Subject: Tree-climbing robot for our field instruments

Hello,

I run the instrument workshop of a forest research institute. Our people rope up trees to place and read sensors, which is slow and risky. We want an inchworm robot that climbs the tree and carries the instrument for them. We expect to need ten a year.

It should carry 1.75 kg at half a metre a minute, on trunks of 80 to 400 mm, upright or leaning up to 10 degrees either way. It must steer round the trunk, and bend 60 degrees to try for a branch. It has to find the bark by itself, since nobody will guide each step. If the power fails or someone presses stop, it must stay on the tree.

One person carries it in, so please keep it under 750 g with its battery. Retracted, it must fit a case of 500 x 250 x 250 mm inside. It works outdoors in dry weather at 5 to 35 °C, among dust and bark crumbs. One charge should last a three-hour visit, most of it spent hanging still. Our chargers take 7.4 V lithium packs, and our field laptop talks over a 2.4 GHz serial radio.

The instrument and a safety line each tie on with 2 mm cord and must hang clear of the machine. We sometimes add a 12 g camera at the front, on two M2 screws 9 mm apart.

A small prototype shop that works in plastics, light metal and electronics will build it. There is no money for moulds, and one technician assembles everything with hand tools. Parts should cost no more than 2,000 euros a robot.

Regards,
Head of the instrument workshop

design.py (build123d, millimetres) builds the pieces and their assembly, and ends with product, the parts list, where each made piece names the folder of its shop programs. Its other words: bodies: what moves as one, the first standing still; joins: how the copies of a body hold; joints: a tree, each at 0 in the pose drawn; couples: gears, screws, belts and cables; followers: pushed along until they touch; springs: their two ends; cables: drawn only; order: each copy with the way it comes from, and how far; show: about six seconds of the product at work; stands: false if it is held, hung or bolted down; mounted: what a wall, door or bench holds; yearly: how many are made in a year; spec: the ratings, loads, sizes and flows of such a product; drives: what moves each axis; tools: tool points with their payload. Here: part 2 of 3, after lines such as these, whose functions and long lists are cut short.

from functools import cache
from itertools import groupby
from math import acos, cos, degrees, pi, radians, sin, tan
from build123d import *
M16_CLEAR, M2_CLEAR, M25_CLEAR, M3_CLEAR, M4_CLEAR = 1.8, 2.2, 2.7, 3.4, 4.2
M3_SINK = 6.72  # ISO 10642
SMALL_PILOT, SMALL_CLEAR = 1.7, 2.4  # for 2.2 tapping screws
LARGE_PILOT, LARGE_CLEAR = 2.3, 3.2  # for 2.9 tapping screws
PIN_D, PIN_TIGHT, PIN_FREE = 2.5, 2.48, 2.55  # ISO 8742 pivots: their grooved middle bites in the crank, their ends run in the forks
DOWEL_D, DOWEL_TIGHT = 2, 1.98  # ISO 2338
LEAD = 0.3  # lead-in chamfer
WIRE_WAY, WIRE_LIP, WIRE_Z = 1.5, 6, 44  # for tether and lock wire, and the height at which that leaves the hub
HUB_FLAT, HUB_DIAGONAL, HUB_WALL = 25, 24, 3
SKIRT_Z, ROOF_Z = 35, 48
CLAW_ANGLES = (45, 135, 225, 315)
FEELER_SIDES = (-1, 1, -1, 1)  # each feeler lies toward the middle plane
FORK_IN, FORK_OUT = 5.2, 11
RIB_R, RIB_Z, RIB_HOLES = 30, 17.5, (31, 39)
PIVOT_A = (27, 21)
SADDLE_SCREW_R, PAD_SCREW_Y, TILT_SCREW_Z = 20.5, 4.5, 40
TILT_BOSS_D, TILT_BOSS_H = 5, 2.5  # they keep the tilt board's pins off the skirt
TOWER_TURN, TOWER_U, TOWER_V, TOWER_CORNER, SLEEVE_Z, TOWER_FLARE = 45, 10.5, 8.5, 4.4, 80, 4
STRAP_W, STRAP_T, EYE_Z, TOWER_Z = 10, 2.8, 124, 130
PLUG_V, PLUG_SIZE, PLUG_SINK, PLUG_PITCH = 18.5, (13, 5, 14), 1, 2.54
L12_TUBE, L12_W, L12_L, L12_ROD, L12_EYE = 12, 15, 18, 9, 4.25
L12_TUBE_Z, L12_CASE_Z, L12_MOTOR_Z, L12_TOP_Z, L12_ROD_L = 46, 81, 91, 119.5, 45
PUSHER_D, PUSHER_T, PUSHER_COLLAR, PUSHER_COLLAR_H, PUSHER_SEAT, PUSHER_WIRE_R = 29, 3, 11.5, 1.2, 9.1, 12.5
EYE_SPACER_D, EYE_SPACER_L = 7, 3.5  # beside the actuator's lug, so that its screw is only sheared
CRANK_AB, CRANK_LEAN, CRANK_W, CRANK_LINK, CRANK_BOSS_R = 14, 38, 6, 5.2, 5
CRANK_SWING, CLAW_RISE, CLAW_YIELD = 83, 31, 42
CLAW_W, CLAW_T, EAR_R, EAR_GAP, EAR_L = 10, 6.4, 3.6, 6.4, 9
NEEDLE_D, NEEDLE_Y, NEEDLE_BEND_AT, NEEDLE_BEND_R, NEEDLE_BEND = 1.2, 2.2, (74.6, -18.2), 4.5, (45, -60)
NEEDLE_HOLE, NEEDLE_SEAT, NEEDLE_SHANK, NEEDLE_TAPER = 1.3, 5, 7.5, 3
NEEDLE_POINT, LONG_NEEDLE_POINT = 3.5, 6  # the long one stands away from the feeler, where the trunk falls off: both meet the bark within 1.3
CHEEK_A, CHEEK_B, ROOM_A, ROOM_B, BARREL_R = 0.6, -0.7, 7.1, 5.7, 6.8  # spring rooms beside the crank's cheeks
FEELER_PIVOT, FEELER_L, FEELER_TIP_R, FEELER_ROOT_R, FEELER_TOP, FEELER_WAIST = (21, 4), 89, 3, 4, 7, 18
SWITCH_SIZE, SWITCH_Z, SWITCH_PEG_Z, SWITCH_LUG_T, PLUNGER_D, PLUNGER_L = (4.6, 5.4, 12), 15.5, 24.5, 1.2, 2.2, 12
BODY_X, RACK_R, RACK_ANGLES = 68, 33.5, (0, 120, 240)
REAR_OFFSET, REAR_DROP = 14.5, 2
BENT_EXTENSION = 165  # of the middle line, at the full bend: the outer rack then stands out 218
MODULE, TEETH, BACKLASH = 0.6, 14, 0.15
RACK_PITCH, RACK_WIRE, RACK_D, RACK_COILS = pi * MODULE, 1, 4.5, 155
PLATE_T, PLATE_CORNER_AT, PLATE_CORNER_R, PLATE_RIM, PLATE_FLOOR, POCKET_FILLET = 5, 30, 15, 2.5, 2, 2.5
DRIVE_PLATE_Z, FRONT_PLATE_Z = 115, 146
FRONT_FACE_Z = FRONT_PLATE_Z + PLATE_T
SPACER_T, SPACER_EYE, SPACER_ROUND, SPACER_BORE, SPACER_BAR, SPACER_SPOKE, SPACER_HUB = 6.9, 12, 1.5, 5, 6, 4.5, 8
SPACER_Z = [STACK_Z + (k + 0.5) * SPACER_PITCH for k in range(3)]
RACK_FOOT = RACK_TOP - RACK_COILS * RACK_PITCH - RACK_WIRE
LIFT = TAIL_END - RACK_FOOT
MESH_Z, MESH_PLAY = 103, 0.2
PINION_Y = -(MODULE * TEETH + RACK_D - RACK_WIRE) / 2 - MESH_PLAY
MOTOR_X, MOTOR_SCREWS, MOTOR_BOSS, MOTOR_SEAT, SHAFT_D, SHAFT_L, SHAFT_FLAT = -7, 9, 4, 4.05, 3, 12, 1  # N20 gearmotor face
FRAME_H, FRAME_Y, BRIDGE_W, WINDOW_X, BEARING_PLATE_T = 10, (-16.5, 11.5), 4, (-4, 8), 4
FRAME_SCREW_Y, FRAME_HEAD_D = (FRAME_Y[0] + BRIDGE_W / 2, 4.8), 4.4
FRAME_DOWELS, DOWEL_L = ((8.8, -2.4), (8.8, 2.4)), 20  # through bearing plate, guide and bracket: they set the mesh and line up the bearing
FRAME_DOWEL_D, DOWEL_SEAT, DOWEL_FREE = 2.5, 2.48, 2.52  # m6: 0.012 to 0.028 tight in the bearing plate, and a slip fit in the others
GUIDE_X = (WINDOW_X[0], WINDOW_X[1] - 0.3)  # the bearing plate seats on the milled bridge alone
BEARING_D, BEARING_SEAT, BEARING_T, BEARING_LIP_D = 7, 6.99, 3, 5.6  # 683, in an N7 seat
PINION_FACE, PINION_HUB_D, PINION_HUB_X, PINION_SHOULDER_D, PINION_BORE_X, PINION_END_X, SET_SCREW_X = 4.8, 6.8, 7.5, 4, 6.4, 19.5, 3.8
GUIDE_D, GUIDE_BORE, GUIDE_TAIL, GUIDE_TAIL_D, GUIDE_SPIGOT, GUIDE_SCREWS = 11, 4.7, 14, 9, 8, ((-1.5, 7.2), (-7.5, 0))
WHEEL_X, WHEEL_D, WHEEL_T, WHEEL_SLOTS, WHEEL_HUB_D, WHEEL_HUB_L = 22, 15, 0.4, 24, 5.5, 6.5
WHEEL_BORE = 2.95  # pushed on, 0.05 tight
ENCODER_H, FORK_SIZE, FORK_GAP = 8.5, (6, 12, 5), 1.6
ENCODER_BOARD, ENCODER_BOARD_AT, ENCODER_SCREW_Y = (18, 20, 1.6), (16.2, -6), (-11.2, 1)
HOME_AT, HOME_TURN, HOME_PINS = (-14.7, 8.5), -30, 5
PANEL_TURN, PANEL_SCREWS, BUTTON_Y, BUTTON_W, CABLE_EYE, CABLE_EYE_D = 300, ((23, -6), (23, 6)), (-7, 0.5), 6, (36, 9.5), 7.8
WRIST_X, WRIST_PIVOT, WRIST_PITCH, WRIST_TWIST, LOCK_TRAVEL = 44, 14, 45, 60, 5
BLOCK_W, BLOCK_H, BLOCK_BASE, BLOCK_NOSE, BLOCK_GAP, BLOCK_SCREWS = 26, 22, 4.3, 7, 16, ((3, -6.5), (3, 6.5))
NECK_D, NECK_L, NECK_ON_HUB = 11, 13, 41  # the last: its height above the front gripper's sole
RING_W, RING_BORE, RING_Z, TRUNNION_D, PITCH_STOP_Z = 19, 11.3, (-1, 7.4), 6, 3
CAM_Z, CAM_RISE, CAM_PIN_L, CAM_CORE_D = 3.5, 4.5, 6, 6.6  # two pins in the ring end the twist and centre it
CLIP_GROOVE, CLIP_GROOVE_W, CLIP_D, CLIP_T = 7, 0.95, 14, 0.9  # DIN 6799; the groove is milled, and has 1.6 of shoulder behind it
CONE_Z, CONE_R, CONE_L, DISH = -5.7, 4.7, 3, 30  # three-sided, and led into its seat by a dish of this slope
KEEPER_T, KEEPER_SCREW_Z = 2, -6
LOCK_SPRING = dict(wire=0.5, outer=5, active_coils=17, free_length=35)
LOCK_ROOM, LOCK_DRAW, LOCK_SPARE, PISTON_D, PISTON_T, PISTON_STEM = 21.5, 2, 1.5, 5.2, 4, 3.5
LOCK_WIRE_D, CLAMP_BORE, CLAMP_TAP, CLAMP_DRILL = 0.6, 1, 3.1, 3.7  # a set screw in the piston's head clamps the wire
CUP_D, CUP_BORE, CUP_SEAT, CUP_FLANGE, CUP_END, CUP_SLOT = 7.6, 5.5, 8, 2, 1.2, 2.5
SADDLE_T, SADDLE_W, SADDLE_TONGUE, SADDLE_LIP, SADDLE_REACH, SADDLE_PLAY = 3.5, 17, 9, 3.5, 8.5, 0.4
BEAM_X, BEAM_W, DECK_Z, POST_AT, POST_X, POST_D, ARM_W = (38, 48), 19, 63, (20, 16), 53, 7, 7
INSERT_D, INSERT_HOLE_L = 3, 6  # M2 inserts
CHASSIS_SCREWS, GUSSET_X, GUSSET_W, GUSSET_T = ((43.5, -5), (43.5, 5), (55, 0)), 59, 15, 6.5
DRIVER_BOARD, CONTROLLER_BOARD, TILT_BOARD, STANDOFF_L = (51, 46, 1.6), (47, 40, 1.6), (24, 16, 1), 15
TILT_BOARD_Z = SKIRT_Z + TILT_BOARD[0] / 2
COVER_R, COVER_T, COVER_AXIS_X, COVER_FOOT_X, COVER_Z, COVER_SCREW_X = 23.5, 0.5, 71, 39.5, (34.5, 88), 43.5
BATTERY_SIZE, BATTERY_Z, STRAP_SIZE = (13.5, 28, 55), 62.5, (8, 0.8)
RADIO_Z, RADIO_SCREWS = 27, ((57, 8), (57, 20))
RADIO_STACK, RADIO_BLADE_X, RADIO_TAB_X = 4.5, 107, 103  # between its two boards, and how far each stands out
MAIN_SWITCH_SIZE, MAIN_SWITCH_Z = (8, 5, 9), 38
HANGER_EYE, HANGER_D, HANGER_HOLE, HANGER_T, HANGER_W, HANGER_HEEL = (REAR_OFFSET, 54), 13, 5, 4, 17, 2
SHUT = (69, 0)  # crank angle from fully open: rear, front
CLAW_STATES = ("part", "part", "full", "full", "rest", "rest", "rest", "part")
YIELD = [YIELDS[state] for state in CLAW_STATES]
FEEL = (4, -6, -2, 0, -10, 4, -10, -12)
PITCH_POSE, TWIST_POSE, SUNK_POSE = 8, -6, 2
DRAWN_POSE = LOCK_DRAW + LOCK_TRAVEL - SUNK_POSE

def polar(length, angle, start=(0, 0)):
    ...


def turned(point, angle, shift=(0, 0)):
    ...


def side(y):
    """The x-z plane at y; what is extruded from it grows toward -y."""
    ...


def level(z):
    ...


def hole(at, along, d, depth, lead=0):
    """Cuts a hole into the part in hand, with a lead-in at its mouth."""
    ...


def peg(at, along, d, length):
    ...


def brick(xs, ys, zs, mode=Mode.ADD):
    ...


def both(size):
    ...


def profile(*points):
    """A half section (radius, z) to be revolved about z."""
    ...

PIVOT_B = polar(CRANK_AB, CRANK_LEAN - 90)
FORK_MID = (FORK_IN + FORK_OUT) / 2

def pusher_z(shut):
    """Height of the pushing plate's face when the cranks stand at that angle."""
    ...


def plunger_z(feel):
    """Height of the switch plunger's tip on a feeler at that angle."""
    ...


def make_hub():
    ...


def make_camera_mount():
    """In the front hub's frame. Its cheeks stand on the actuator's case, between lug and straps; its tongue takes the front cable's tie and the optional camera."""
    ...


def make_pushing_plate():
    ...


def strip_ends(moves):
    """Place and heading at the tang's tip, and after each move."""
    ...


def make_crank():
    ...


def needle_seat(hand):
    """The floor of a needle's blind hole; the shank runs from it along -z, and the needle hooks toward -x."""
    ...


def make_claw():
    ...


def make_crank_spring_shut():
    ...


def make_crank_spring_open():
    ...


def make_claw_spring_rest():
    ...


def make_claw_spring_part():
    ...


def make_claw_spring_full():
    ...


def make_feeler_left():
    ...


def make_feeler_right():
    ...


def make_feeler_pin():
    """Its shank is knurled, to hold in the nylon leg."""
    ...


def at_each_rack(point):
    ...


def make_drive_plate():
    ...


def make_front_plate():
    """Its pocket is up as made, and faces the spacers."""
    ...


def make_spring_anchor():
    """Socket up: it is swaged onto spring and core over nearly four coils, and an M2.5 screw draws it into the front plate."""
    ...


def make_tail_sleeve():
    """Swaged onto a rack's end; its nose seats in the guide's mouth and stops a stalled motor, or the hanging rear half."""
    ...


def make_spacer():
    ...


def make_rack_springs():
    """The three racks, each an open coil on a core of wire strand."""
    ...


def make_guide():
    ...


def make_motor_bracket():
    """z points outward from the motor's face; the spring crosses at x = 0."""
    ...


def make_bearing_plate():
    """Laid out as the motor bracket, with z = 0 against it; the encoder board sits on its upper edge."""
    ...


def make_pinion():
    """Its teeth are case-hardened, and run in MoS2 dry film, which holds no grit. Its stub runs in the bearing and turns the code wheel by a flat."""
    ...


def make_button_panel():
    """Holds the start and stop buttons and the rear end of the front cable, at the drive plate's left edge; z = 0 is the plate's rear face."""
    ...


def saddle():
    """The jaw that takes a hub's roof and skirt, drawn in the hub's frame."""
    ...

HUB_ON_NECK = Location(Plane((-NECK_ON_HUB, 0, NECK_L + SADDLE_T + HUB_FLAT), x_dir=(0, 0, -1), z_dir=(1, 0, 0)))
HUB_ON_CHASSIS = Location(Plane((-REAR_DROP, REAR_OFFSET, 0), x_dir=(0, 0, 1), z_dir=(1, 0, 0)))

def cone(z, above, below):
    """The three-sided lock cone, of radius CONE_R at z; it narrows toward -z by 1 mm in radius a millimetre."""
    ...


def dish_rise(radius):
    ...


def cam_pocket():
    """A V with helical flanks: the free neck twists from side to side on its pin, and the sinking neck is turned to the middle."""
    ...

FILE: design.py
def make_wrist_neck():
    """Part A: it turns and slides in the ring."""
    r, groove, seat, end = NECK_D / 2, CLIP_GROOVE / 2, RING_Z[0], CONE_Z + 0.3
    with BuildPart() as neck:
        add(cone(CONE_Z, 2, CONE_L))
        add(Pos(0, 0, CONE_Z) * Cylinder(CONE_R + 0.1, 2 * CONE_L + 1, mode=Mode.PRIVATE), mode=Mode.INTERSECT)
        revolve(profile((0, end), (CONE_R / 2, end), (r, end + dish_rise(r)), (r, seat - CLIP_GROOVE_W), (groove, seat - CLIP_GROOVE_W), (groove, seat), (r, seat),
                        (r, NECK_L), (0, NECK_L)), Axis.Z)
        add([Rot(0, 0, angle) * cam_pocket() for angle in (0, 180)], mode=Mode.SUBTRACT)
        add(HUB_ON_NECK * saddle())
        # The lock wire's way runs up the axis, and slants over to its hole in the hub
        slant = Vector(WIRE_Z - NECK_ON_HUB, 0, NECK_L + SADDLE_T - CAM_Z)
        hole((0, 0, CONE_Z), (0, 0, 1), 2, CAM_Z + 1 - CONE_Z)
        hole((0, 0, CAM_Z), slant, 1.8, slant.length + 1)
        hole((0, 0, CONE_Z), (0, 0, -1), 1.2, CONE_L)
    return neck.part


def make_wrist_ring():
    """It pitches on two trunnions, and guides the neck over three quarters of its diameter."""
    low, high = RING_Z
    with BuildPart() as ring:
        brick(both(RING_W), both(BLOCK_GAP - 0.4), RING_Z)
        chamfer(ring.edges().filter_by(Axis.Y).group_by(Axis.Z)[-1], 1)
        peg((0, 0.5 - BLOCK_W / 2, 0), (0, 1, 0), TRUNNION_D - 0.1, BLOCK_W - 1)
        chamfer(ring.edges().group_by(Axis.Y)[0] + ring.edges().group_by(Axis.Y)[-1], LEAD)
        brick(both(RING_W), both(CLIP_D + 0.4), (low, -TRUNNION_D / 2), Mode.SUBTRACT)  # the clip's way in
        for z, hand in ((low, 1), (high, -1)):
            hole((0, 0, z), (0, 0, hand), RING_BORE, high - low, LEAD)
            hole((hand * RING_W / 2, 0, CAM_Z), (-hand, 0, 0), DOWEL_TIGHT, RING_W / 2, LEAD)
    return ring.part


CHEEK_Y = (BLOCK_W + BLOCK_GAP) / 4
SLOT_W = TRUNNION_D + 0.2
BLOCK_FLOOR = BLOCK_BASE - WRIST_PIVOT


def pitch_stop(hand, outside, play=0):
    """Adds a wall between the block's cheeks, on whose slope the ring's side lands at full pitch."""
    x, z = turned((RING_W / 2, PITCH_STOP_Z), -WRIST_PITCH)
    top = z + (outside - x) / tan(radians(WRIST_PITCH))
    with BuildSketch(side(BLOCK_GAP / 2 - play)) as wall:
        Polygon((hand * x, BLOCK_FLOOR + play), (hand * outside, BLOCK_FLOOR + play), (hand * outside, top), (hand * x, z), align=None)
    extrude(wall.sketch, BLOCK_GAP - 2 * play, dir=(0, -1, 0))


def make_wrist_block():
    """Part B: its base has the hollow cone, its cheeks take the ring's trunnions from the bark's side."""
    half, seat = BLOCK_H / 2, CONE_Z - LOCK_TRAVEL
    with BuildPart() as block:
        with BuildSketch(side(BLOCK_W / 2)) as outline:
            Polygon((-half, -WRIST_PIVOT), (half, -WRIST_PIVOT), (half, BLOCK_NOSE), (-half, BLOCK_NOSE), align=None)
            fillet([v for v in outline.vertices() if v.Y > 0 and v.X > 0], half - 1)
            fillet([v for v in outline.vertices() if v.Y > 0 and v.X < -2], BLOCK_NOSE - SLOT_W / 2 - 1)
            Circle(SLOT_W / 2, mode=Mode.SUBTRACT)
            Rectangle(BLOCK_H, SLOT_W, align=(Align.MAX, Align.CENTER), mode=Mode.SUBTRACT)
        extrude(amount=BLOCK_W)
        brick(both(2 * BLOCK_H), both(BLOCK_GAP), (BLOCK_FLOOR, BLOCK_NOSE), Mode.SUBTRACT)
        pitch_stop(1, half)
        add(cone(seat, BLOCK_FLOOR - seat, CONE_L + 0.5), mode=Mode.SUBTRACT)
        revolve(profile((0, seat), (CONE_R / 2, seat), (CLIP_D / 2, seat + dish_rise(CLIP_D / 2)), (0, seat + dish_rise(CLIP_D / 2))), Axis.Z, mode=Mode.SUBTRACT)
        for x, y in BLOCK_SCREWS:
            hole((x, y, -WRIST_PIVOT), (0, 0, 1), INSERT_D, BLOCK_BASE)
        for hand in (-1, 1):
            hole((-half, hand * CHEEK_Y, KEEPER_SCREW_Z), (1, 0, 0), SMALL_PILOT, 7, LEAD)
    return block.part


def make_wrist_keeper():
    """Part C: its prongs shut the ring, and with it the neck, into the block."""
    half, t, play = BLOCK_H / 2, SLOT_W / 2 - 0.1, 0.2
    with BuildPart() as keeper:
        pitch_stop(-1, half + KEEPER_T, play)
        for hand in (-1, 1):
            brick((-half - KEEPER_T, -half), (hand * BLOCK_GAP / 2, hand * BLOCK_W / 2), (BLOCK_FLOOR + play, t))
            brick((-half, -1.5), (hand * BLOCK_GAP / 2, hand * BLOCK_W / 2), (-t, t))
        brick((-half - KEEPER_T, -half), both(BLOCK_W), (BLOCK_FLOOR + play, KEEPER_SCREW_Z + 3))
        for hand in (-1, 1):
            hole((-half, hand * CHEEK_Y, KEEPER_SCREW_Z), (-1, 0, 0), SMALL_CLEAR, KEEPER_T)
        hole((0, -BLOCK_W / 2, 0), (0, 1, 0), SLOT_W, BLOCK_W)
    return keeper.part


CUP_DEPTH = LOCK_ROOM + PISTON_T
PISTON_TRAVEL = LOCK_DRAW + LOCK_TRAVEL + LOCK_SPARE  # so the actuator reaches its end switch with the cone held right out, even on a wire set short
LOCK_SPRING_L = LOCK_ROOM - DRAWN_POSE


def make_lock_cup():
    """It stands on the front plate's pocket floor, under the wrist block's screws; its end keeps the lock spring's preload."""
    with BuildPart() as cup:
        peg((0, 0, 0), (0, 0, 1), CUP_D, CUP_DEPTH + CUP_END)
        fillet(cup.edges().group_by(Axis.Z)[-1], 1)
        with BuildSketch():
            for screw in BLOCK_SCREWS:
                SlotCenterPoint((screw[0] / 2, screw[1] / 2), screw, 5.5)
        extrude(amount=CUP_FLANGE)
        hole((0, 0, 0), (0, 0, 1), CUP_BORE, CUP_DEPTH, LEAD)
        hole((0, 0, CUP_DEPTH), (0, 0, 1), 3, CUP_END)
        # The clamp screw rides in this slot, where a key reaches it from the bark's side
        with BuildSketch(Plane.YZ):
            with Locations((0, LOCK_ROOM + (PISTON_T - PISTON_TRAVEL) / 2)):
                SlotCenterToCenter(PISTON_TRAVEL + 1, CUP_SLOT, rotation=90)
        extrude(amount=-CUP_D, mode=Mode.SUBTRACT)
        for x, y in BLOCK_SCREWS:
            hole((x, y, 0), (0, 0, 1), SMALL_CLEAR, CUP_FLANGE)
    return cup.part


PISTON_STEM_L = LOCK_ROOM - PISTON_TRAVEL


def make_lock_piston():
    """The spring bears at z = 0, and the stem stops on the front plate. The clamp screw kinks the wire into the floor of its hole."""
    head, stem, bore, clamp = PISTON_D / 2, PISTON_STEM / 2, WIRE_WAY / 2, CLAMP_BORE / 2
    with BuildPart() as piston:
        revolve(profile((bore, -PISTON_STEM_L), (stem - LEAD, -PISTON_STEM_L), (stem, LEAD - PISTON_STEM_L), (stem, 0), (head, 0), (head, PISTON_T),
                        (clamp, PISTON_T), (clamp, (bore - clamp) * tan(radians(31))), (bore, 0)), Axis.Z)
        hole((-head, 0, PISTON_T / 2), (1, 0, 0), 2, CLAMP_TAP)
        hole((-head, 0, PISTON_T / 2), (1, 0, 0), 1.6, CLAMP_DRILL)
    return piston.part


def make_lock_spring():
    r = LOCK_SPRING["outer"] / 2
    with BuildPart() as spring:
        revolve(profile((r - LOCK_SPRING["wire"], 0), (r, 0), (r, LOCK_SPRING_L), (r - LOCK_SPRING["wire"], LOCK_SPRING_L)), Axis.Z)
    return spring.part


POSTS = [(DECK_Z + k * POST_AT[0], j * POST_AT[1]) for k in (-1, 1) for j in (-1, 1)]
ARM_Z = (DECK_Z - POST_AT[0], DECK_Z + POST_AT[0])


def make_chassis():
    """Drawn in the robot's frame: the beam from the rear hub to the drive plate, which carries boards, cover, radio and battery."""
    (low, high), half, neck = BEAM_X, BEAM_W / 2, SADDLE_W / 2
    root = HUB_FLAT + SADDLE_T
    with BuildPart() as chassis:
        with BuildSketch(Plane.YZ.offset(low)):
            Polygon((REAR_OFFSET - neck, root - 1), (REAR_OFFSET + neck, root - 1), (REAR_OFFSET + neck, ARM_Z[0]), (half, DECK_Z - 6), (half, DRIVE_PLATE_Z),
                    (-half, DRIVE_PLATE_Z), (-half, ARM_Z[0]), align=None)
            with Locations(*[(0, z) for z in ARM_Z]):
                Rectangle(2 * COVER_R, ARM_W)
            with Locations((0, 97)):  # lightening window
                RectangleRounded(8, 18, 2, mode=Mode.SUBTRACT)
        extrude(amount=high - low)
        add(HUB_ON_CHASSIS * saddle())
        brick((high, GUSSET_X), both(GUSSET_W), (DRIVE_PLATE_Z - GUSSET_T, DRIVE_PLATE_Z))
        brick((low - 2, low), both(BEAM_W), (DRIVE_PLATE_Z - GUSSET_T, DRIVE_PLATE_Z + 3))  # ledge that locates the drive plate
        brick((high, RADIO_SCREWS[0][0] + 3), (REAR_OFFSET - neck, REAR_OFFSET + neck), (RADIO_Z, RADIO_Z + 6))
        for z in (BATTERY_Z - BATTERY_SIZE[2] / 2 - 1.2, BATTERY_Z + BATTERY_SIZE[2] / 2 + 1.2):
            brick((low - 4, low + 1), (5, half), (z - 1, z + 1))  # battery stops
        for z, y in POSTS:
            peg((high, y, z), (1, 0, 0), POST_D, POST_X - high)
            hole((POST_X, y, z), (-1, 0, 0), INSERT_D, INSERT_HOLE_L)
        for z in ARM_Z:
            for hand in (-1, 1):
                hole((COVER_SCREW_X, hand * COVER_R, z), (0, -hand, 0), SMALL_PILOT, 7.5, LEAD)
        for x, y in CHASSIS_SCREWS:
            hole((x, y, DRIVE_PLATE_Z), (0, 0, -1), LARGE_PILOT, 9, LEAD)
        for x, y in RADIO_SCREWS:
            hole((x, y, RADIO_Z), (0, 0, 1), SMALL_PILOT, 6, LEAD)
    return chassis.part


def make_payload_eye():
    """In the rear hub's frame: a foot on its two bosses, a heel on its skirt, and an arm out to the eye."""
    seat, half, top = -HUB_FLAT - TILT_BOSS_H, HANGER_W / 2, 2 * TILT_SCREW_Z - SKIRT_Z
    with BuildPart() as hanger:
        with BuildSketch(Plane.YZ.offset(seat)) as outline:
            Polygon((-half, SKIRT_Z), (half, SKIRT_Z), (half, top), polar(HANGER_D / 2, -65, HANGER_EYE), polar(HANGER_D / 2, 125, HANGER_EYE), (-half, top), align=None)
            fillet([v for v in outline.vertices() if v.Y < top + 0.1], 2)
            with Locations(HANGER_EYE):
                Circle(HANGER_D / 2)
                Circle(HANGER_HOLE / 2, mode=Mode.SUBTRACT)
        extrude(amount=-HANGER_T)
        fillet(hanger.edges().filter_by(GeomType.CIRCLE).filter_by(lambda e: abs(e.radius - HANGER_HOLE / 2) < 0.1), 1.5)
        brick((seat, -HUB_FLAT), both(HANGER_W - 4), (SKIRT_Z, SKIRT_Z + HANGER_HEEL))
        for hand in (-1, 1):
            hole((seat, hand * PAD_SCREW_Y, TILT_SCREW_Z), (-1, 0, 0), SMALL_CLEAR, HANGER_T)
    return hanger.part


def make_cover():
    """z = 0 is its rear edge, and x = 0 the axis of its arch. Unscrewed, the film draws out sideways under the racks."""
    leg = COVER_AXIS_X - COVER_FOOT_X
    with BuildPart() as cover:
        with BuildSketch():
            for r, mode in ((COVER_R + COVER_T, Mode.ADD), (COVER_R, Mode.SUBTRACT)):
                with Locations((-leg, 0)):
                    SlotCenterToCenter(2 * leg, 2 * r, mode=mode)
            with Locations((-leg, 0)):
                Rectangle(4 * leg, 4 * COVER_R, align=(Align.MAX, Align.CENTER), mode=Mode.SUBTRACT)
        extrude(amount=COVER_Z[1] - COVER_Z[0])
        for z in ARM_Z:
            hole((COVER_SCREW_X - COVER_AXIS_X, -2 * COVER_R, z - COVER_Z[0]), (0, 1, 0), SMALL_CLEAR, 4 * COVER_R)
    return cover.part


# ================================================================ Boards
BOARD_CORNER = 1.5
DECK_HOLES = [(k * POST_AT[0], j * POST_AT[1]) for k in (-1, 1) for j in (-1, 1)]
ENCODER_HOLES = [(WINDOW_X[1] + BEARING_PLATE_T / 2 - ENCODER_BOARD_AT[0], y - ENCODER_BOARD_AT[1]) for y in ENCODER_SCREW_Y]
TILT_HOLES = [(TILT_SCREW_Z - TILT_BOARD_Z, hand * PAD_SCREW_Y) for hand in (-1, 1)]
# Keyed sockets: the middle of each mouth on its board, and the way it faces
DRIVER_SOCKETS = {"battery": (-25, 8, "-x"), "rear grip": (-25, 0.8, "-x"), "front grip": (25, 9.1, "+x"), "upper": (25, 2.8, "+x"),
                  "left": (25, -2.8, "+x"), "right": (25, -8.4, "+x"), "link": (0, -20, "up")}
CONTROLLER_SOCKETS = {"front": (23, 6.6, "+x"), "encoders": (23, -6.6, "+x"), "panel": (10, 16, "up"), "rear": (-23, -0.6, "-x"),
                      "radio": (-23, -9.2, "-x"), "link": (0, -19, "-y"), "left encoder": (-9, 11.8, "up"), "main switch": (-23, 8.6, "-x")}
ENCODER_SOCKET = (-1.2, 5.3, "down")
TILT_PLUGS, TILT_PLUG_W, TILT_PLUG_H = {"supply": (3, -5.5, 2), "signal": (3, 5.5, 3)}, 4.6, 11  # place and ways: they differ, so that they can't be swapped
SOCKET_SIDE_Z, SOCKET_TOP_Z, SOCKET_PITCH = 2, 4.5, 1.25  # mouths above the board; their ways
RELAY_SIZE, RELAY_AT = (10, 6.5, 5.2), ((6, 5), (6, -5))  # on the driver board


def bare_board(size, holes, d):
    with BuildPart() as board:
        with BuildSketch():
            RectangleRounded(size[0], size[1], BOARD_CORNER)
            with Locations(*holes):
                Circle(d / 2, mode=Mode.SUBTRACT)
        extrude(amount=size[2])
    return board.part


def make_driver_board():
    return bare_board(DRIVER_BOARD, DECK_HOLES, M2_CLEAR)


def make_controller_board():
    return bare_board(CONTROLLER_BOARD, DECK_HOLES, M2_CLEAR)


def make_encoder_board():
    return bare_board(ENCODER_BOARD, ENCODER_HOLES, M2_CLEAR)


def make_tilt_board():
    return bare_board(TILT_BOARD, TILT_HOLES, SMALL_CLEAR)


# ================================================================ Bought units
def make_actuator_case():
    """In the tower's frame."""
    half = L12_W / 2
    with BuildPart() as case:
        with BuildSketch(level(L12_CASE_Z)):
            RectangleRounded(L12_W, L12_W, 2)
        extrude(amount=L12_MOTOR_Z - L12_CASE_Z)
        with BuildSketch(level(L12_MOTOR_Z)):
            with Locations((0, half - L12_L / 2)):
                RectangleRounded(L12_W, L12_L, 2)
        extrude(amount=L12_TOP_Z - L12_MOTOR_Z)
        chamfer(case.edges().group_by(Axis.Z)[-1], 0.8)
        brick(both(9.5), (half - 0.3, half), (L12_MOTOR_Z - 1, L12_TOP_Z - 4), Mode.SUBTRACT)  # label recess
        with BuildSketch(level(L12_TUBE_Z)):
            RectangleRounded(L12_TUBE, L12_TUBE, 0.8)
        extrude(amount=L12_CASE_Z - L12_TUBE_Z)
        with BuildSketch(Plane.YZ):
            with Locations((0, EYE_Z - 4)):
                SlotCenterToCenter(8, 9, rotation=90)
        extrude(amount=4, both=True)
        hole((-half, 0, EYE_Z), (1, 0, 0), L12_EYE, L12_W)
        hole((0, 0, L12_TUBE_Z), (0, 0, 1), L12_ROD + 0.1, L12_ROD_L)
    return case.part


def make_actuator_rod():
    with BuildPart() as rod:
        peg((0, 0, 0), (0, 0, 1), L12_ROD, L12_ROD_L)
        hole((0, 0, 0), (0, 0, 1), 3, 9)
    return rod.part


def make_motor_case():
    """N20 gearmotor with its face at z = 0."""
    with BuildPart() as case:
        brick(both(12), both(10), (-9, 0))
        for z in (-3.6, -7.6):
            for hand in (-1, 1):
                brick(both(8), (hand * 4, hand * 5), (z, z + 2.6), Mode.SUBTRACT)
        with BuildSketch(level(-9)):
            Circle(6)
            Rectangle(12, 10, mode=Mode.INTERSECT)
        extrude(amount=-15)
        for hand in (-1, 1):
            brick((hand * 3.4, hand * 3.8), both(1.5), (-25.2, -24))  # terminals
            hole((hand * MOTOR_SCREWS / 2, 0, 0), (0, 0, -1), 1.6, 2.8)
        peg((0, 0, 0), (0, 0, 1), MOTOR_BOSS, 0.7)
        hole((0, 0, 0.7), (0, 0, -1), SHAFT_D + 0.06, 6.8)
    return case.part

def make_motor_shaft():
    with BuildPart() as shaft:
        peg((0, 0, -6), (0, 0, 1), SHAFT_D - 0.02, SHAFT_L + 6)
        brick((-SHAFT_FLAT, -SHAFT_D), both(SHAFT_D), (2, SHAFT_L), Mode.SUBTRACT)
    return shaft.part


def make_encoder_fork():
    """Slotted optical switch; its foot, at z = 0, is soldered under the board, and the code wheel runs through it at x = 0."""
    long, wide, high = FORK_SIZE
    with BuildPart() as case:
        brick(both(long), both(wide), (-high, 0))
        chamfer(case.edges().filter_by(Axis.X).group_by(Axis.Z)[0], 1.5)
        brick(both(FORK_GAP), both(wide), (-high, (WHEEL_D / 2 - ENCODER_H) / 2), Mode.SUBTRACT)
    return case.part


def make_code_wheel():
    """Its hub lies toward -z, and is pushed home on the pinion's stub."""
    with BuildPart() as wheel:
        with BuildSketch():
            Circle(WHEEL_D / 2)
            with PolarLocations(WHEEL_D / 2 - 1.8, WHEEL_SLOTS):
                Rectangle(2, 0.7, mode=Mode.SUBTRACT)
        extrude(amount=WHEEL_T)
        with BuildSketch(level(-WHEEL_HUB_L)):
            Circle(WHEEL_BORE / 2)
            with Locations((-SHAFT_FLAT, 0)):
                Rectangle(SHAFT_D, SHAFT_D, align=(Align.MAX, Align.CENTER), mode=Mode.SUBTRACT)
        bore = extrude(amount=WHEEL_HUB_L + PINION_END_X - WHEEL_X, mode=Mode.PRIVATE)
        peg((0, 0, 0), (0, 0, -1), WHEEL_HUB_D, WHEEL_HUB_L)
        add(bore, mode=Mode.SUBTRACT)
    return wheel.part


def make_switch_case():
    """Detector switch with its back at x = 0, at its height on the hub."""
    deep, wide, high = SWITCH_SIZE
    with BuildPart() as case:
        brick((0, deep), both(wide), (SWITCH_Z, SWITCH_Z + high))
        brick((0, SWITCH_LUG_T), both(wide), (SWITCH_Z, RIB_HOLES[0] + 3))
        peg((0, 0, SWITCH_PEG_Z), (-1, 0, 0), 1.5, 1.5)
        hole((0, 0, RIB_HOLES[0]), (1, 0, 0), SMALL_CLEAR, SWITCH_LUG_T)
        hole((deep / 2, 0, SWITCH_Z), (0, 0, 1), PLUNGER_D + 0.1, PLUNGER_L)
    return case.part


def make_switch_plunger():
    with BuildPart() as plunger:
        peg((0, 0, 0), (0, 0, 1), PLUNGER_D, PLUNGER_L)
        fillet(plunger.edges().group_by(Axis.Z)[0], PLUNGER_D / 2 - 0.02)
    return plunger.part


HOME_H = SPACER_Z[0] - SPACER_BAR / 2 - DRIVE_PLATE_Z - PLATE_FLOOR


def make_home_switch():
    """Drawn pressed by 1.2 of its 2 mm."""
    with BuildPart() as switch:
        brick(both(8), both(4), (0, HOME_H - 0.8))
        peg((0, 0, 0), (0, 0, 1), 2, HOME_H)
        for hand in (-1, 1):
            peg((hand * HOME_PINS / 2, 0, 0), (0, 0, -1), 1, PLATE_FLOOR + 1.5)
    return switch.part


def make_button():
    with BuildPart() as button:
        brick(both(BUTTON_W), both(BUTTON_W), (0, 2.5))
        peg((0, 0, 0), (0, 0, 1), 4.4, 5)
        fillet(button.edges().group_by(Axis.Z)[-1], 0.6)
    return button.part


def make_plug():
    long, wide, high = PLUG_SIZE
    with BuildPart() as plug:
        brick(both(long), both(wide), (0, high))
        for hand in (-1, 1):
            brick(both(long), (hand * (wide / 2 - 0.3), hand * wide / 2), (high / 2 - 0.3, high / 2 + 0.3), Mode.SUBTRACT)
    return plug.part


def make_signal_plug(ways=TILT_PLUGS["signal"][2]):
    """A shrouded header with its plug in it."""
    long, shroud = (ways + 1) * PLUG_PITCH, 0.7 * TILT_PLUG_H
    with BuildPart() as plug:
        brick(both(long), both(TILT_PLUG_W), (0, shroud))
        brick(both(long - 1), both(TILT_PLUG_W - 0.8), (shroud, TILT_PLUG_H))
    return plug.part


def make_supply_plug():
    return make_signal_plug(TILT_PLUGS["supply"][2])


def make_battery():
    with BuildPart() as battery:
        Box(*BATTERY_SIZE)
        fillet(battery.edges(), 2.5)
    return battery.part


def make_battery_strap():
    """Round battery and beam, about the battery's middle."""
    thick, wide, _ = BATTERY_SIZE
    top = thick / 2 + BEAM_X[1] - BEAM_X[0]
    with BuildPart() as strap:
        with BuildSketch() as band:
            inside = Polygon((-thick / 2, -wide / 2), (thick / 2, -wide / 2), (top, -BEAM_W / 2), (top, BEAM_W / 2), (thick / 2, wide / 2), (-thick / 2, wide / 2), align=None)
            offset(amount=STRAP_SIZE[1])
            add(inside, mode=Mode.SUBTRACT)
        extrude(amount=STRAP_SIZE[0] / 2, both=True)
    return strap.part


def make_radio():
    """Two level boards on pin headers, in the robot's x and y: the carrier with its printed aerial lies on the chassis at z = 0, the module ends in a shorter tab."""
    (x, y0), (_, y1) = RADIO_SCREWS
    with BuildPart() as radio:
        brick((x - 4, x + 24), (y0 - 5, y1 + 5), (-1, 0))
        brick((x + 24, RADIO_BLADE_X), (y1 - 5, y1 + 2), (-1, 0))
        for y in (y0 - 2, y1 + 2):
            brick((x + 7, x + 20), (y - 1, y + 1), (0, RADIO_STACK))
        brick((x + 6, x + 24), (y0 - 3, y1 + 3), (RADIO_STACK, RADIO_STACK + 1))
        brick((x + 24, RADIO_TAB_X), (y0 + 1, y1 - 3), (RADIO_STACK, RADIO_STACK + 1))
        brick((RADIO_TAB_X - 8, RADIO_TAB_X), (y0 + 1, y1 - 3), (RADIO_STACK + 1, RADIO_STACK + 2.5))  # transceiver's can
        brick((RADIO_TAB_X - 11, RADIO_TAB_X - 5), (y0 + 1.2, y1 - 6), (RADIO_STACK - 3, RADIO_STACK))  # socket
        for _, y in RADIO_SCREWS:
            hole((x, y, 0), (0, 0, -1), SMALL_CLEAR, 1)
    return radio.part


def needle_tip(point):
    """Where a needle's taper starts and ends, in its x and z."""
    turn = NEEDLE_BEND[1] - NEEDLE_BEND[0]
    end = polar(NEEDLE_BEND_R, turn, (-NEEDLE_BEND_R, -NEEDLE_SHANK))
    return polar(point - NEEDLE_TAPER, turn - 90, end), polar(point, turn - 90, end)


def make_needle(point=NEEDLE_POINT):
    root, tip = [Vector(x, 0, z) for x, z in needle_tip(point)]
    with BuildPart() as needle:
        with BuildLine(Plane.XZ) as path:
            Line((0, 0), (0, -NEEDLE_SHANK))
            bend = JernArc((0, -NEEDLE_SHANK), (0, -1), NEEDLE_BEND_R, NEEDLE_BEND[1] - NEEDLE_BEND[0])
            Line(bend @ 1, needle_tip(point)[0])
        with BuildSketch():
            Circle(NEEDLE_D / 2)
        sweep(path=path.line)
        add(Solid.make_cone(NEEDLE_D / 2, 0.03, NEEDLE_TAPER, Plane(root, z_dir=tip - root)))
    return needle.part


def make_long_needle():
    return make_needle(LONG_NEEDLE_POINT)


def make_relay():
    """Its foot, at z = 0, is soldered on the driver board."""
    long, wide, high = RELAY_SIZE
    with BuildPart() as relay:
        brick(both(long), both(wide), (0, high))
        chamfer(relay.edges().group_by(Axis.Z)[-1], 0.4)
    return relay.part


def make_main_switch():
    """Toggle switch with its side at y = 0 and its lever up."""
    long, wide, high = MAIN_SWITCH_SIZE
    with BuildPart() as switch:
        brick(both(long), (0, wide), (0, high))
        peg((0, wide / 2, high), (0, 0, 1), 4.6, 3)
        peg((0, wide / 2, high + 2), (0.2, 0, 1), 2.4, 8)
    return switch.part


def make_standoff():
    with BuildPart() as standoff:
        with BuildSketch():
            RegularPolygon(2, 6, major_radius=False)
        extrude(amount=STANDOFF_L)
        peg((0, 0, 0), (0, 0, -1), 2, 5)
        hole((0, 0, STANDOFF_L), (0, 0, -1), 2, 6)
    return standoff.part


# ================================================================ Standard parts
PAN_HEADS = {1.6: (3.2, 1.3), 2: (4, 1.6), 2.2: (4.2, 1.83), 2.5: (5, 2.1), 2.9: (5.5, 2.41), 4: (8, 3.1)}


def pan_screw(d, length, point=False):
    """ISO 7045, or with a point a tapping screw."""
    (head, high), r = PAN_HEADS[d], d / 2
    tip = [(0.1 * d, -length), (r, 0.8 * d - length)] if point else [(0.38 * d, -length), (r, 0.12 * d - length)]
    with BuildPart() as screw:
        revolve(profile((0, -length), *tip, (r, 0), (head / 2, 0), (head / 2, 0.5 * high), (0.31 * head, high), (0, high)), Axis.Z)
        with BuildSketch(level(high)):
            for angle in (0, 90):
                Rectangle(0.5 * head, 0.12 * head, rotation=angle)
        extrude(amount=-0.6 * high, mode=Mode.SUBTRACT)
    return screw.part


def socket(af, depth):
    with BuildSketch() as hexagon:
        RegularPolygon(af / 2, 6, major_radius=False)
    extrude(hexagon.sketch, -depth, mode=Mode.SUBTRACT)


def countersunk_screw(length):
    """ISO 10642 M3."""
    with BuildPart() as screw:
        revolve(profile((0, -length), (1.2, -length), (1.5, 0.3 - length), (1.5, 1.5 - M3_SINK / 2), (M3_SINK / 2, 0), (0, 0)), Axis.Z)
        socket(2, 1.3)
    return screw.part


def set_screw(length):
    """ISO 4026 M2."""
    with BuildPart() as screw:
        revolve(profile((0, -length), (0.76, -length), (1, 0.24 - length), (1, 0), (0, 0)), Axis.Z)
        socket(0.9, 1.2)
    return screw.part


def nut(d, af, high):
    with BuildPart() as part:
        with BuildSketch():
            RegularPolygon(af / 2, 6, major_radius=False)
            Circle(d / 2, mode=Mode.SUBTRACT)
        extrude(amount=high)
    return part.part


def dowel(length, d=DOWEL_D):
    """ISO 2338."""
    with BuildPart() as pin:
        peg((0, 0, 0), (0, 0, 1), d, length)
        chamfer(pin.edges().filter_by(GeomType.CIRCLE), 0.2)
    return pin.part


def grooved_pin(length):
    """ISO 8742: three grooves along its middle third."""
    with BuildPart() as pin:
        add(dowel(length, PIN_D))
        with BuildSketch(level(length / 3)):
            with PolarLocations(PIN_D / 2, 3):
                RegularPolygon(0.2, 4)
        extrude(amount=length / 3, mode=Mode.SUBTRACT)
    return pin.part


def ring(bore, outside, z0, z1):
    with BuildPart() as part:
        revolve(profile((bore / 2, z0), (outside / 2, z0), (outside / 2, z1), (bore / 2, z1)), Axis.Z)
    return part.part


def make_e_clip():
    with BuildPart() as clip:
        add(ring(CLIP_GROOVE, CLIP_D, 0, CLIP_T))
        brick((0, CLIP_D), both(0.85 * CLIP_GROOVE), (0, CLIP_T), Mode.SUBTRACT)
    return clip.part


# ================================================================ Where everything stands
def facing(place, at, toward):
    """A place at that point whose z points that way."""
    return place * Location(Plane(at, z_dir=toward))


def spot(place, at=(0, 0, 0)):
    return [round(v, 4) for v in (place * Pos(*at)).position]


def way(place, along):
    return [round(v, 6) for v in (place * Pos(*along)).position - place.position]


X, Y, Z, BACK_X, BACK_Y, BACK_Z = (1, 0, 0), (0, 1, 0), (0, 0, 1), (-1, 0, 0), (0, -1, 0), (0, 0, -1)
ROBOT = Pos(0, 0, LIFT)
MIDDLE = ROBOT * Pos(BODY_X, 0, 0)
WRIST = ROBOT * Pos(WRIST_X, 0, FRONT_FACE_Z + WRIST_PIVOT)
RING = WRIST * Rot(0, PITCH_POSE, 0)
NECK = RING * Pos(0, 0, -SUNK_POSE) * Rot(0, 0, TWIST_POSE)
LOCK = WRIST * Pos(0, 0, -WRIST_PIVOT - PLATE_FLOOR) * Rot(180, 0, 0)
PISTON = LOCK * Pos(0, 0, LOCK_SPRING_L)
HUBS = [ROBOT * HUB_ON_CHASSIS, NECK * HUB_ON_NECK]
TOWERS = [hub * Rot(0, 0, TOWER_TURN) for hub in HUBS]
PUSHERS = [hub * Pos(0, 0, pusher_z(shut)) for hub, shut in zip(HUBS, SHUT)]
PLUGS = [tower_place * Pos(0, PLUG_V, ROOF_Z - PLUG_SINK) for tower_place in TOWERS]
FORKS = [hub * Rot(0, 0, angle) for hub in HUBS for angle in CLAW_ANGLES]
SIDES = FEELER_SIDES * 2
CRANKS = [f * Pos(PIVOT_A[0], 0, PIVOT_A[1]) * Rot(0, SHUT[i // 4], 0) for i, f in enumerate(FORKS)]
ELBOWS = [crank_place * Pos(PIVOT_B[0], 0, PIVOT_B[1]) for crank_place in CRANKS]
CLAWS = [elbow * Rot(0, -CLAW_RISE - yielded, 0) for elbow, yielded in zip(ELBOWS, YIELD)]
SPIRALS_A = [p * Pos(0, (CHEEK_A + CLAW_W / 2) / 2, 0) * Rot(90, 0, 0) for p in CRANKS]
SPIRALS_B = [p * Pos(0, (CHEEK_B + CRANK_W / 2) / 2, 0) * Rot(90, 0, 0) for p in ELBOWS]
FEELERS = [f * Pos(FEELER_PIVOT[0], 0, FEELER_PIVOT[1]) * Rot(0, feel, 0) for f, feel in zip(FORKS, FEEL)]
SWITCHES = [f * Pos(RIB_R, hand * FORK_MID, 0) for f, hand in zip(FORKS, SIDES)]
PLUNGERS = [p * Pos(SWITCH_SIZE[0] / 2, 0, plunger_z(feel)) for p, feel in zip(SWITCHES, FEEL)]
RACKS = [MIDDLE * Rot(0, 0, angle) * Pos(RACK_R, 0, 0) for angle in RACK_ANGLES]
DRIVES = [rack * Pos(0, 0, MESH_Z) for rack in RACKS]
OUTWARD = [drive * Location(Plane((0, 0, 0), x_dir=Y, z_dir=X)) for drive in DRIVES]
AXLES = [p * Pos(PINION_Y, 0, 0) for p in OUTWARD]
TOOTH_OFF = (RACK_FOOT + RACK_WIRE / 2 + RACK_PITCH / 4 - MESH_Z) % RACK_PITCH  # from the mesh to the next gap between coils
PINION_RATIO = 360 / (RACK_PITCH * TEETH)  # degrees a millimetre
PINIONS = [p * Rot(0, 0, (TOOTH_OFF + 3 * RACK_PITCH) * PINION_RATIO) for p in AXLES]  # set screws toward the tail
ENCODER_BOARDS = [drive * Pos(*ENCODER_BOARD_AT, ENCODER_H) for drive in DRIVES]
FLOOR = MIDDLE * Pos(0, 0, DRIVE_PLATE_Z + PLATE_FLOOR)
HOMES = [rack * Pos(*HOME_AT, DRIVE_PLATE_Z + PLATE_FLOOR) * Rot(0, 0, HOME_TURN) for rack in RACKS]
PANEL = MIDDLE * Pos(0, 0, DRIVE_PLATE_Z) * Rot(0, 0, PANEL_TURN)
BUTTONS = [PANEL * Pos(PLATE_CORNER_AT / 2 + PLATE_CORNER_R + 2, y, PLATE_T / 2) * Rot(0, 90, 0) for y in BUTTON_Y]
FRONT_PLATE = MIDDLE * Pos(0, 0, FRONT_FACE_Z) * Rot(180, 0, 0)
DRIVER = ROBOT * Location(Plane((POST_X, 0, DECK_Z), x_dir=Z, z_dir=X))
CONTROLLER = DRIVER * Pos(0, 0, DRIVER_BOARD[2] + STANDOFF_L)
TILT = HUBS[1] * Location(Plane((-HUB_FLAT - TILT_BOSS_H, 0, TILT_BOARD_Z), x_dir=Z, z_dir=BACK_X))
MAIN_SWITCH = HUBS[0] * Pos(0, HUB_FLAT, MAIN_SWITCH_Z)
BATTERY = ROBOT * Pos(BEAM_X[0] - BATTERY_SIZE[0] / 2, 0, BATTERY_Z)

# Screws by what they fasten; each place has its z along the screw, toward the head
SMALL_SCREWS = {
    **{f"switch {i}": [facing(p, (SWITCH_LUG_T, 0, RIB_HOLES[0]), X)] for i, p in enumerate(SWITCHES)},
    "guides": [FLOOR * Pos(*p) for screw in GUIDE_SCREWS for p in at_each_rack(screw)],
    "panel": [PANEL * Pos(*p, PLATE_FLOOR) for p in PANEL_SCREWS],
    "radio": [facing(ROBOT, (*p, RADIO_Z - 1), BACK_Z) for p in RADIO_SCREWS],
    "cover": [facing(ROBOT, (COVER_SCREW_X, hand * (COVER_R + COVER_T), z), (0, hand, 0)) for hand in (-1, 1) for z in ARM_Z],
    "keeper": [facing(WRIST, (-BLOCK_H / 2 - KEEPER_T, hand * CHEEK_Y, KEEPER_SCREW_Z), BACK_X) for hand in (-1, 1)],
    "tilt": [TILT * Pos(*p, TILT_BOARD[2]) for p in TILT_HOLES],
}
SADDLE_SCREWS = [hub * Pos(SADDLE_SCREW_R, hand * PAD_SCREW_Y, ROOF_Z + SADDLE_LIP) for hub in HUBS for hand in (-1, 1)]
BOARD_SCREWS = [*[p * Pos(*at, ENCODER_BOARD[2]) for p in ENCODER_BOARDS for at in ENCODER_HOLES], *[CONTROLLER * Pos(*at, CONTROLLER_BOARD[2]) for at in DECK_HOLES]]
INSERTS = [*[DRIVER * Pos(*at) for at in DECK_HOLES], *[facing(WRIST, (*at, -WRIST_PIVOT), BACK_Z) for at in BLOCK_SCREWS]]
FRAME_TOP = WINDOW_X[1] + BEARING_PLATE_T
EYE_SCREWS = [facing(p, (-TOWER_U, 0, EYE_Z), BACK_X) for p in TOWERS]

if __name__ == "__main__":
    hub, crank, claw, needle, long_needle, feeler_pin = make_hub(), make_crank(), make_claw(), make_needle(), make_long_needle(), make_feeler_pin()
    actuator_case, actuator_rod, pushing_plate, plug = make_actuator_case(), make_actuator_rod(), make_pushing_plate(), make_plug()
    spring_shut, spring_open = make_crank_spring_shut(), make_crank_spring_open()
    spring_rest, spring_part, spring_full = make_claw_spring_rest(), make_claw_spring_part(), make_claw_spring_full()
    feeler_left, feeler_right, switch_case, switch_plunger = make_feeler_left(), make_feeler_right(), make_switch_case(), make_switch_plunger()
    spacer, anchor, tail_sleeve, guide, pinion = make_spacer(), make_spring_anchor(), make_tail_sleeve(), make_guide(), make_pinion()
    motor_bracket, bearing_plate, motor_case, motor_shaft = make_motor_bracket(), make_bearing_plate(), make_motor_case(), make_motor_shaft()
    encoder_board, encoder_fork, code_wheel = make_encoder_board(), make_encoder_fork(), make_code_wheel()
    home_switch, button, relay, standoff, insert = make_home_switch(), make_button(), make_relay(), make_standoff(), ring(2, INSERT_D, -4, 0)
    eye_spacer, frame_dowel, cam_pin = ring(M4_CLEAR, EYE_SPACER_D, 0, EYE_SPACER_L), dowel(DOWEL_L, FRAME_DOWEL_D), dowel(CAM_PIN_L)
    pin_a, pin_b, inner_ring, outer_ring = grooved_pin(20), grooved_pin(10), ring(SHAFT_D, 4.3, 0, BEARING_T), ring(4.4, BEARING_D, 0, BEARING_T)
    small_screw, saddle_screw, chassis_screw = pan_screw(2.2, 6.5, True), pan_screw(2.9, 13, True), pan_screw(2.9, 9.5, True)
    motor_screw, board_screw, bridge_screw, frame_screw = pan_screw(1.6, 5), pan_screw(2, 5), pan_screw(2, 8), pan_screw(2, 16)
    anchor_screw, eye_screw, eye_nut, pusher_screw, grub = pan_screw(2.5, 5), pan_screw(4, 25), nut(4, 7, 3.2), countersunk_screw(10), set_screw(3)
    block_screw, payload_screw = pan_screw(2, 8), pan_screw(2.2, 13, True)
    assembly = Compound(children=[
        ROBOT * make_chassis(),  # Chassis-1
        *[p * hub for p in HUBS],  # Hub
        *[p * actuator_case for p in TOWERS],  # Actuator case
        *[p * Pos(0, 0, PUSHER_T) * actuator_rod for p in PUSHERS],  # Actuator rod
        *[p * pushing_plate for p in PUSHERS],  # Pushing plate
        *[p * Rot(180, 0, 0) * pusher_screw for p in PUSHERS],  # Pusher screw
        *[p * eye_screw for p in EYE_SCREWS],  # Eye screw
        *[facing(TOWERS[0], (hand * (TOWER_U - STRAP_T), 0, EYE_Z), (-hand, 0, 0)) * eye_spacer for hand in (-1, 1)],  # Eye spacer
        HUBS[1] * make_camera_mount(),  # Camera mount-1
        *[facing(p, (TOWER_U, 0, EYE_Z), X) * eye_nut for p in TOWERS],  # Eye nut
        *[p * plug for p in PLUGS],  # Gripper plug
        *[p * crank for p in CRANKS],  # Crank
        *[p * claw for p in CLAWS],  # Claw
        *[p * needle_seat(hand) * needle for p, hand in zip(CLAWS, SIDES)],  # Needle
        *[p * needle_seat(-hand) * long_needle for p, hand in zip(CLAWS, SIDES)],  # Long needle
        *[facing(p, (0, -10, 0), Y) * pin_a for p in CRANKS],  # Crank pin
        *[facing(p, (0, -5, 0), Y) * pin_b for p in CLAWS],  # Claw pin
        *[p * spring_shut for p in SPIRALS_A[:4]],  # Crank spring shut
        *[p * spring_open for p in SPIRALS_A[4:]],  # Crank spring open
        *[p * spring_rest for p, state in zip(SPIRALS_B, CLAW_STATES) if state == "rest"],  # Claw spring rest
        *[p * spring_part for p, state in zip(SPIRALS_B, CLAW_STATES) if state == "part"],  # Claw spring part
        *[p * spring_full for p, state in zip(SPIRALS_B, CLAW_STATES) if state == "full"],  # Claw spring full
        *[p * feeler_right for p in FEELERS[0::2]],  # Feeler right
        *[p * feeler_left for p in FEELERS[1::2]],  # Feeler left
        *[facing(p, (0, hand * FORK_OUT, 0), (0, hand, 0)) * feeler_pin for p, hand in zip(FEELERS, SIDES)],  # Feeler pin
        *[p * switch_case for p in SWITCHES],  # Touch switch
        *[p * switch_plunger for p in PLUNGERS],  # Switch plunger
        MIDDLE * Pos(0, 0, DRIVE_PLATE_Z) * make_drive_plate(),  # Drive plate-1
        FRONT_PLATE * make_front_plate(),  # Front plate-1
        MIDDLE * Pos(0, 0, RACK_FOOT) * make_rack_springs(),  # Rack springs-1
        *[facing(p, (0, 0, FRONT_FACE_Z - PLATE_FLOOR), BACK_Z) * anchor for p in RACKS],  # Spring anchor
        *[p * Pos(0, 0, FRONT_FACE_Z) * anchor_screw for p in RACKS],  # Anchor screw
        *[p * Pos(0, 0, -LIFT) * tail_sleeve for p in RACKS],  # Tail sleeve
        *[MIDDLE * Pos(0, 0, z) * spacer for z in SPACER_Z],  # Spacer
        *[p * guide for p in DRIVES],  # Guide
        *[p * Pos(0, 0, MOTOR_X) * motor_bracket for p in OUTWARD],  # Motor bracket
        *[p * Pos(0, 0, WINDOW_X[1]) * bearing_plate for p in OUTWARD],  # Bearing plate
        *[p * Pos(0, 0, MOTOR_X) * motor_case for p in AXLES],  # Motor case
        *[p * Pos(0, 0, MOTOR_X) * motor_shaft for p in PINIONS],  # Motor shaft
        *[p * Pos(hand * MOTOR_SCREWS / 2, 0, WINDOW_X[0]) * motor_screw for p in AXLES for hand in (-1, 1)],  # Motor screw
        *[p * pinion for p in PINIONS],  # Pinion
        *[facing(p, (-SHAFT_FLAT - 3, 0, SET_SCREW_X), BACK_X) * grub for p in PINIONS],  # Set screw
        *[p * Pos(0, 0, WINDOW_X[1]) * inner_ring for p in AXLES],  # Bearing inner
        *[p * Pos(0, 0, WINDOW_X[1]) * outer_ring for p in AXLES],  # Bearing outer
        *[p * Pos(FRAME_SCREW_Y[0], 0, FRAME_TOP) * bridge_screw for p in OUTWARD],  # Bridge screw
        *[p * Pos(FRAME_SCREW_Y[1], 0, GUIDE_X[1]) * frame_screw for p in OUTWARD],  # Frame screw
        *[p * Pos(*at, FRAME_TOP - DOWEL_L) * frame_dowel for p in OUTWARD for at in FRAME_DOWELS],  # Frame dowel
        *[p * encoder_board for p in ENCODER_BOARDS],  # Encoder board
        *[p * Pos(WHEEL_X + WHEEL_T / 2, PINION_Y, ENCODER_H) * encoder_fork for p in DRIVES],  # Encoder fork
        *[p * Pos(0, 0, WHEEL_X) * code_wheel for p in PINIONS],  # Code wheel
        *[p * home_switch for p in HOMES],  # Home switch
        PANEL * make_button_panel(),  # Button panel-1
        *[p * button for p in BUTTONS],  # Button
        WRIST * make_wrist_block(),  # Wrist block-1
        WRIST * make_wrist_keeper(),  # Wrist keeper-1
        RING * make_wrist_ring(),  # Wrist ring-1
        NECK * make_wrist_neck(),  # Wrist neck-1
        NECK * Pos(0, 0, RING_Z[0] - CLIP_T - 0.02) * make_e_clip(),  # Wrist clip-1
        *[facing(RING, (hand * RING_W / 2, 0, CAM_Z), (-hand, 0, 0)) * cam_pin for hand in (-1, 1)],  # Cam pin
        LOCK * make_lock_cup(),  # Lock cup-1
        LOCK * make_lock_spring(),  # Lock spring-1
        PISTON * make_lock_piston(),  # Lock piston-1
        facing(PISTON, (-LOCK_WIRE_D / 2 - 3, 0, PISTON_T / 2), BACK_X) * grub,  # Clamp screw-1
        TILT * make_tilt_board(),  # Tilt board-1
        TILT * Pos(*TILT_PLUGS["supply"][:2], TILT_BOARD[2]) * make_supply_plug(),  # Tilt supply plug-1
        TILT * Pos(*TILT_PLUGS["signal"][:2], TILT_BOARD[2]) * make_signal_plug(),  # Tilt signal plug-1
        DRIVER * make_driver_board(),  # Driver board-1
        *[DRIVER * Pos(*at, DRIVER_BOARD[2]) * relay for at in RELAY_AT],  # Relay
        CONTROLLER * make_controller_board(),  # Controller board-1
        *[p * insert for p in INSERTS],  # Insert
        *[LOCK * Pos(*at, CUP_FLANGE) * block_screw for at in BLOCK_SCREWS],  # Block screw
        *[DRIVER * Pos(*at, DRIVER_BOARD[2]) * standoff for at in DECK_HOLES],  # Standoff
        ROBOT * Pos(0, 0, RADIO_Z) * make_radio(),  # Radio-1
        MAIN_SWITCH * make_main_switch(),  # Main switch-1
        HUBS[0] * make_payload_eye(),  # Payload eye-1
        *[facing(HUBS[0], (-HUB_FLAT - TILT_BOSS_H - HANGER_T, hand * PAD_SCREW_Y, TILT_SCREW_Z), BACK_X) * payload_screw for hand in (-1, 1)],  # Payload screw
        ROBOT * Pos(COVER_AXIS_X, 0, COVER_Z[0]) * make_cover(),  # Cover-1
        BATTERY * make_battery(),  # Battery-1
        BATTERY * make_battery_strap(),  # Battery strap-1
        *[p * small_screw for group in SMALL_SCREWS.values() for p in group],  # Small screw
        *[p * saddle_screw for p in SADDLE_SCREWS],  # Saddle screw

        *[FLOOR * Pos(x - BODY_X, y) * chassis_screw for x, y in CHASSIS_SCREWS],  # Chassis screw
        *[p * board_screw for p in BOARD_SCREWS],  # Board screw
    ])


# ================================================================ The product
IVORY = "#efe9d6 plastic"
ENDS = ("rear", "front")
HUB_BODIES = ("frame", "front gripper")
CLAW_NAMES = [f"{end} {k}" for end in ENDS for k in (1, 2, 3, 4)]
DRIVE_NAMES = ("upper", "right", "left")
SPRINGS_A = [f"Crank spring {state}-{k}" for state in ("shut", "open") for k in (1, 2, 3, 4)]
SPRINGS_B = [f"Claw spring {state}-{CLAW_STATES[:i + 1].count(state)}" for i, state in enumerate(CLAW_STATES)]
FEELER_COPIES = [f"Feeler {hand}-{k}" for k in (1, 2, 3, 4) for hand in ("right", "left")]
TILT_PLUG_COPIES = [f"Tilt {name} plug-1" for name in TILT_PLUGS]
SMALL_ORDER = [key for key, group in SMALL_SCREWS.items() for _ in group]

# Gearmotors N20 298:1 at 7.4 V: 90 rpm, 70 N mm rated, 290 N mm and 0.83 A stalled.
# Actuators L12 100:1, pulsed to 7.4 V at most: 16 mm/s, 23 N rated, 42 N at most. The four spirals A ask 14 N at either end of the stroke
# (nylon on acetal, friction 0.2). Over the last 2 mm the front lock wire adds 6.7 N (PTFE on its bends, 0.1): 21 N, or 23 with the cone held right out.
# The needles come out earlier in the stroke, while the wire is slack and the spirals ask 10 N.
# Every screw in a metal thread is set with threadlocker.
PINION_R = MODULE * TEETH / 2
RACK_RATED, RACK_PEAK, RACK_SPEED = 70 / PINION_R, 290 / PINION_R, 90 / 60 * RACK_PITCH * TEETH
TILT_ARM, LEAN_ARM = 1.5 * RACK_R, 2 * RACK_R * sin(radians(60))
BEND_AT = spot(MIDDLE, (0, 0, SPACER_Z[1] - BENT_EXTENSION / 2))
GRIP_RANGES = [[pusher_z(shut) - pusher_z(CRANK_SWING), pusher_z(shut) - pusher_z(0)] for shut in SHUT]
OPEN_REAR, SHUT_FRONT = GRIP_RANGES[0][1], pusher_z(SHUT[1]) - pusher_z(55)
CONE_OUT, CONE_HOME = SUNK_POSE, SUNK_POSE - LOCK_TRAVEL


def copies(name, first, count=1):
    return [f"{name}-{k}" for k in range(first + 1, first + count + 1)]


def small(key):
    return [f"Small screw-{k + 1}" for k, name in enumerate(SMALL_ORDER) if name == key]


def made(material, finish, **more):
    return {"material": material, "finish": finish, **more}


def unit(name, material, finish, grams, **more):
    return {"bought": name, "material": material, "finish": finish, "grams": grams, **more}


def thread(male, d, pitch, start, end):
    return {"male": male, "d": d, "pitch": pitch, "from": list(start), "to": list(end)}


def joint(name, kind, on, moves, place, axis, span=None, **more):
    return {"name": name, "type": kind, "on": on, "moves": moves, "at": spot(place), "axis": way(place, axis), **({"range": list(span)} if span else {}), **more}


def put(names, place, toward, travel):
    return {"put": [names] if isinstance(names, str) else names, "from": way(place, toward), "travel": travel}


def group(name, first, *steps):
    return {"group": name, "steps": [{"put": [first]}, *steps]}


def spiral_entry(copy, place, moves, inner, outer):
    return {"copy": copy, "from": [inner, spot(place, (*strip_ends(moves)[0][0], 0))], "to": [outer, spot(place, (*strip_ends(moves)[-1][0], 0))]}


MADE = {
    **{name: made("PA12", IVORY) for name in ("Chassis", "Hub", "Crank", "Claw", "Feeler left", "Feeler right", "Spacer", "Guide", "Button panel",
                                              "Wrist block", "Wrist keeper", "Wrist ring", "Wrist neck", "Lock cup", "Payload eye", "Camera mount")},
    **{name: made("acetal (POM)", "#f4f1e6 plastic") for name in ("Drive plate", "Front plate")},
    **{name: made("aluminium 6061-T6", "aluminium") for name in ("Motor bracket", "Bearing plate")},
    **{name: made("stainless spring steel 301", "stainless steel", flexible=True)
       for name in ("Crank spring shut", "Crank spring open", "Claw spring rest", "Claw spring part", "Claw spring full")},
    **{name: made("FR4", "green") for name in ("Driver board", "Controller board", "Encoder board")},
    "Tilt board": made("FR4", "black"),
    "Pushing plate": made("acetal (POM)", "black plastic"),
    "Feeler pin": made("stainless steel 420", "stainless steel"),
    "Spring anchor": made("stainless steel 304", "blackened steel"),
    "Tail sleeve": made("stainless steel 304", "blackened steel"),
    "Lock piston": made("brass C360", "brass"),
    "Lock spring": made("stainless steel 304", "stainless steel"),
    "Pinion": made("case-hardening steel 16MnCr5", "blackened steel"),
    "Cover": made("PET", "#22252b clear", flexible=True),
}
ACTUATOR = "linear servo actuator Firgelli L12-30-100-6-S, 6 V 0.45 A, lead screw and end switches"
MOTOR = "gear motor N20 298:1, 6 to 9 V, 0.83 A stalled at 7.4 V, shaft 3 x 12"
DETECTOR = "detector switch with sprung plunger, 0.4 N, 7 mm travel, makes at 1, 5 V 10 mA"
BOUGHT = {
    "Actuator case": unit(ACTUATOR, "PA6-GF30", "black plastic", 28),
    "Actuator rod": unit(ACTUATOR, "aluminium", "aluminium", 6, threads=[thread(False, 3, 0.5, (0, 0, 0), (0, 0, 9))]),
    "Motor case": unit(MOTOR, "steel", "steel", 9.5, threads=[thread(False, 1.6, 0.35, (k * MOTOR_SCREWS / 2, 0, 0), (k * MOTOR_SCREWS / 2, 0, -2.8)) for k in (-1, 1)]),
    "Motor shaft": unit(MOTOR, "steel", "steel", 0.9),
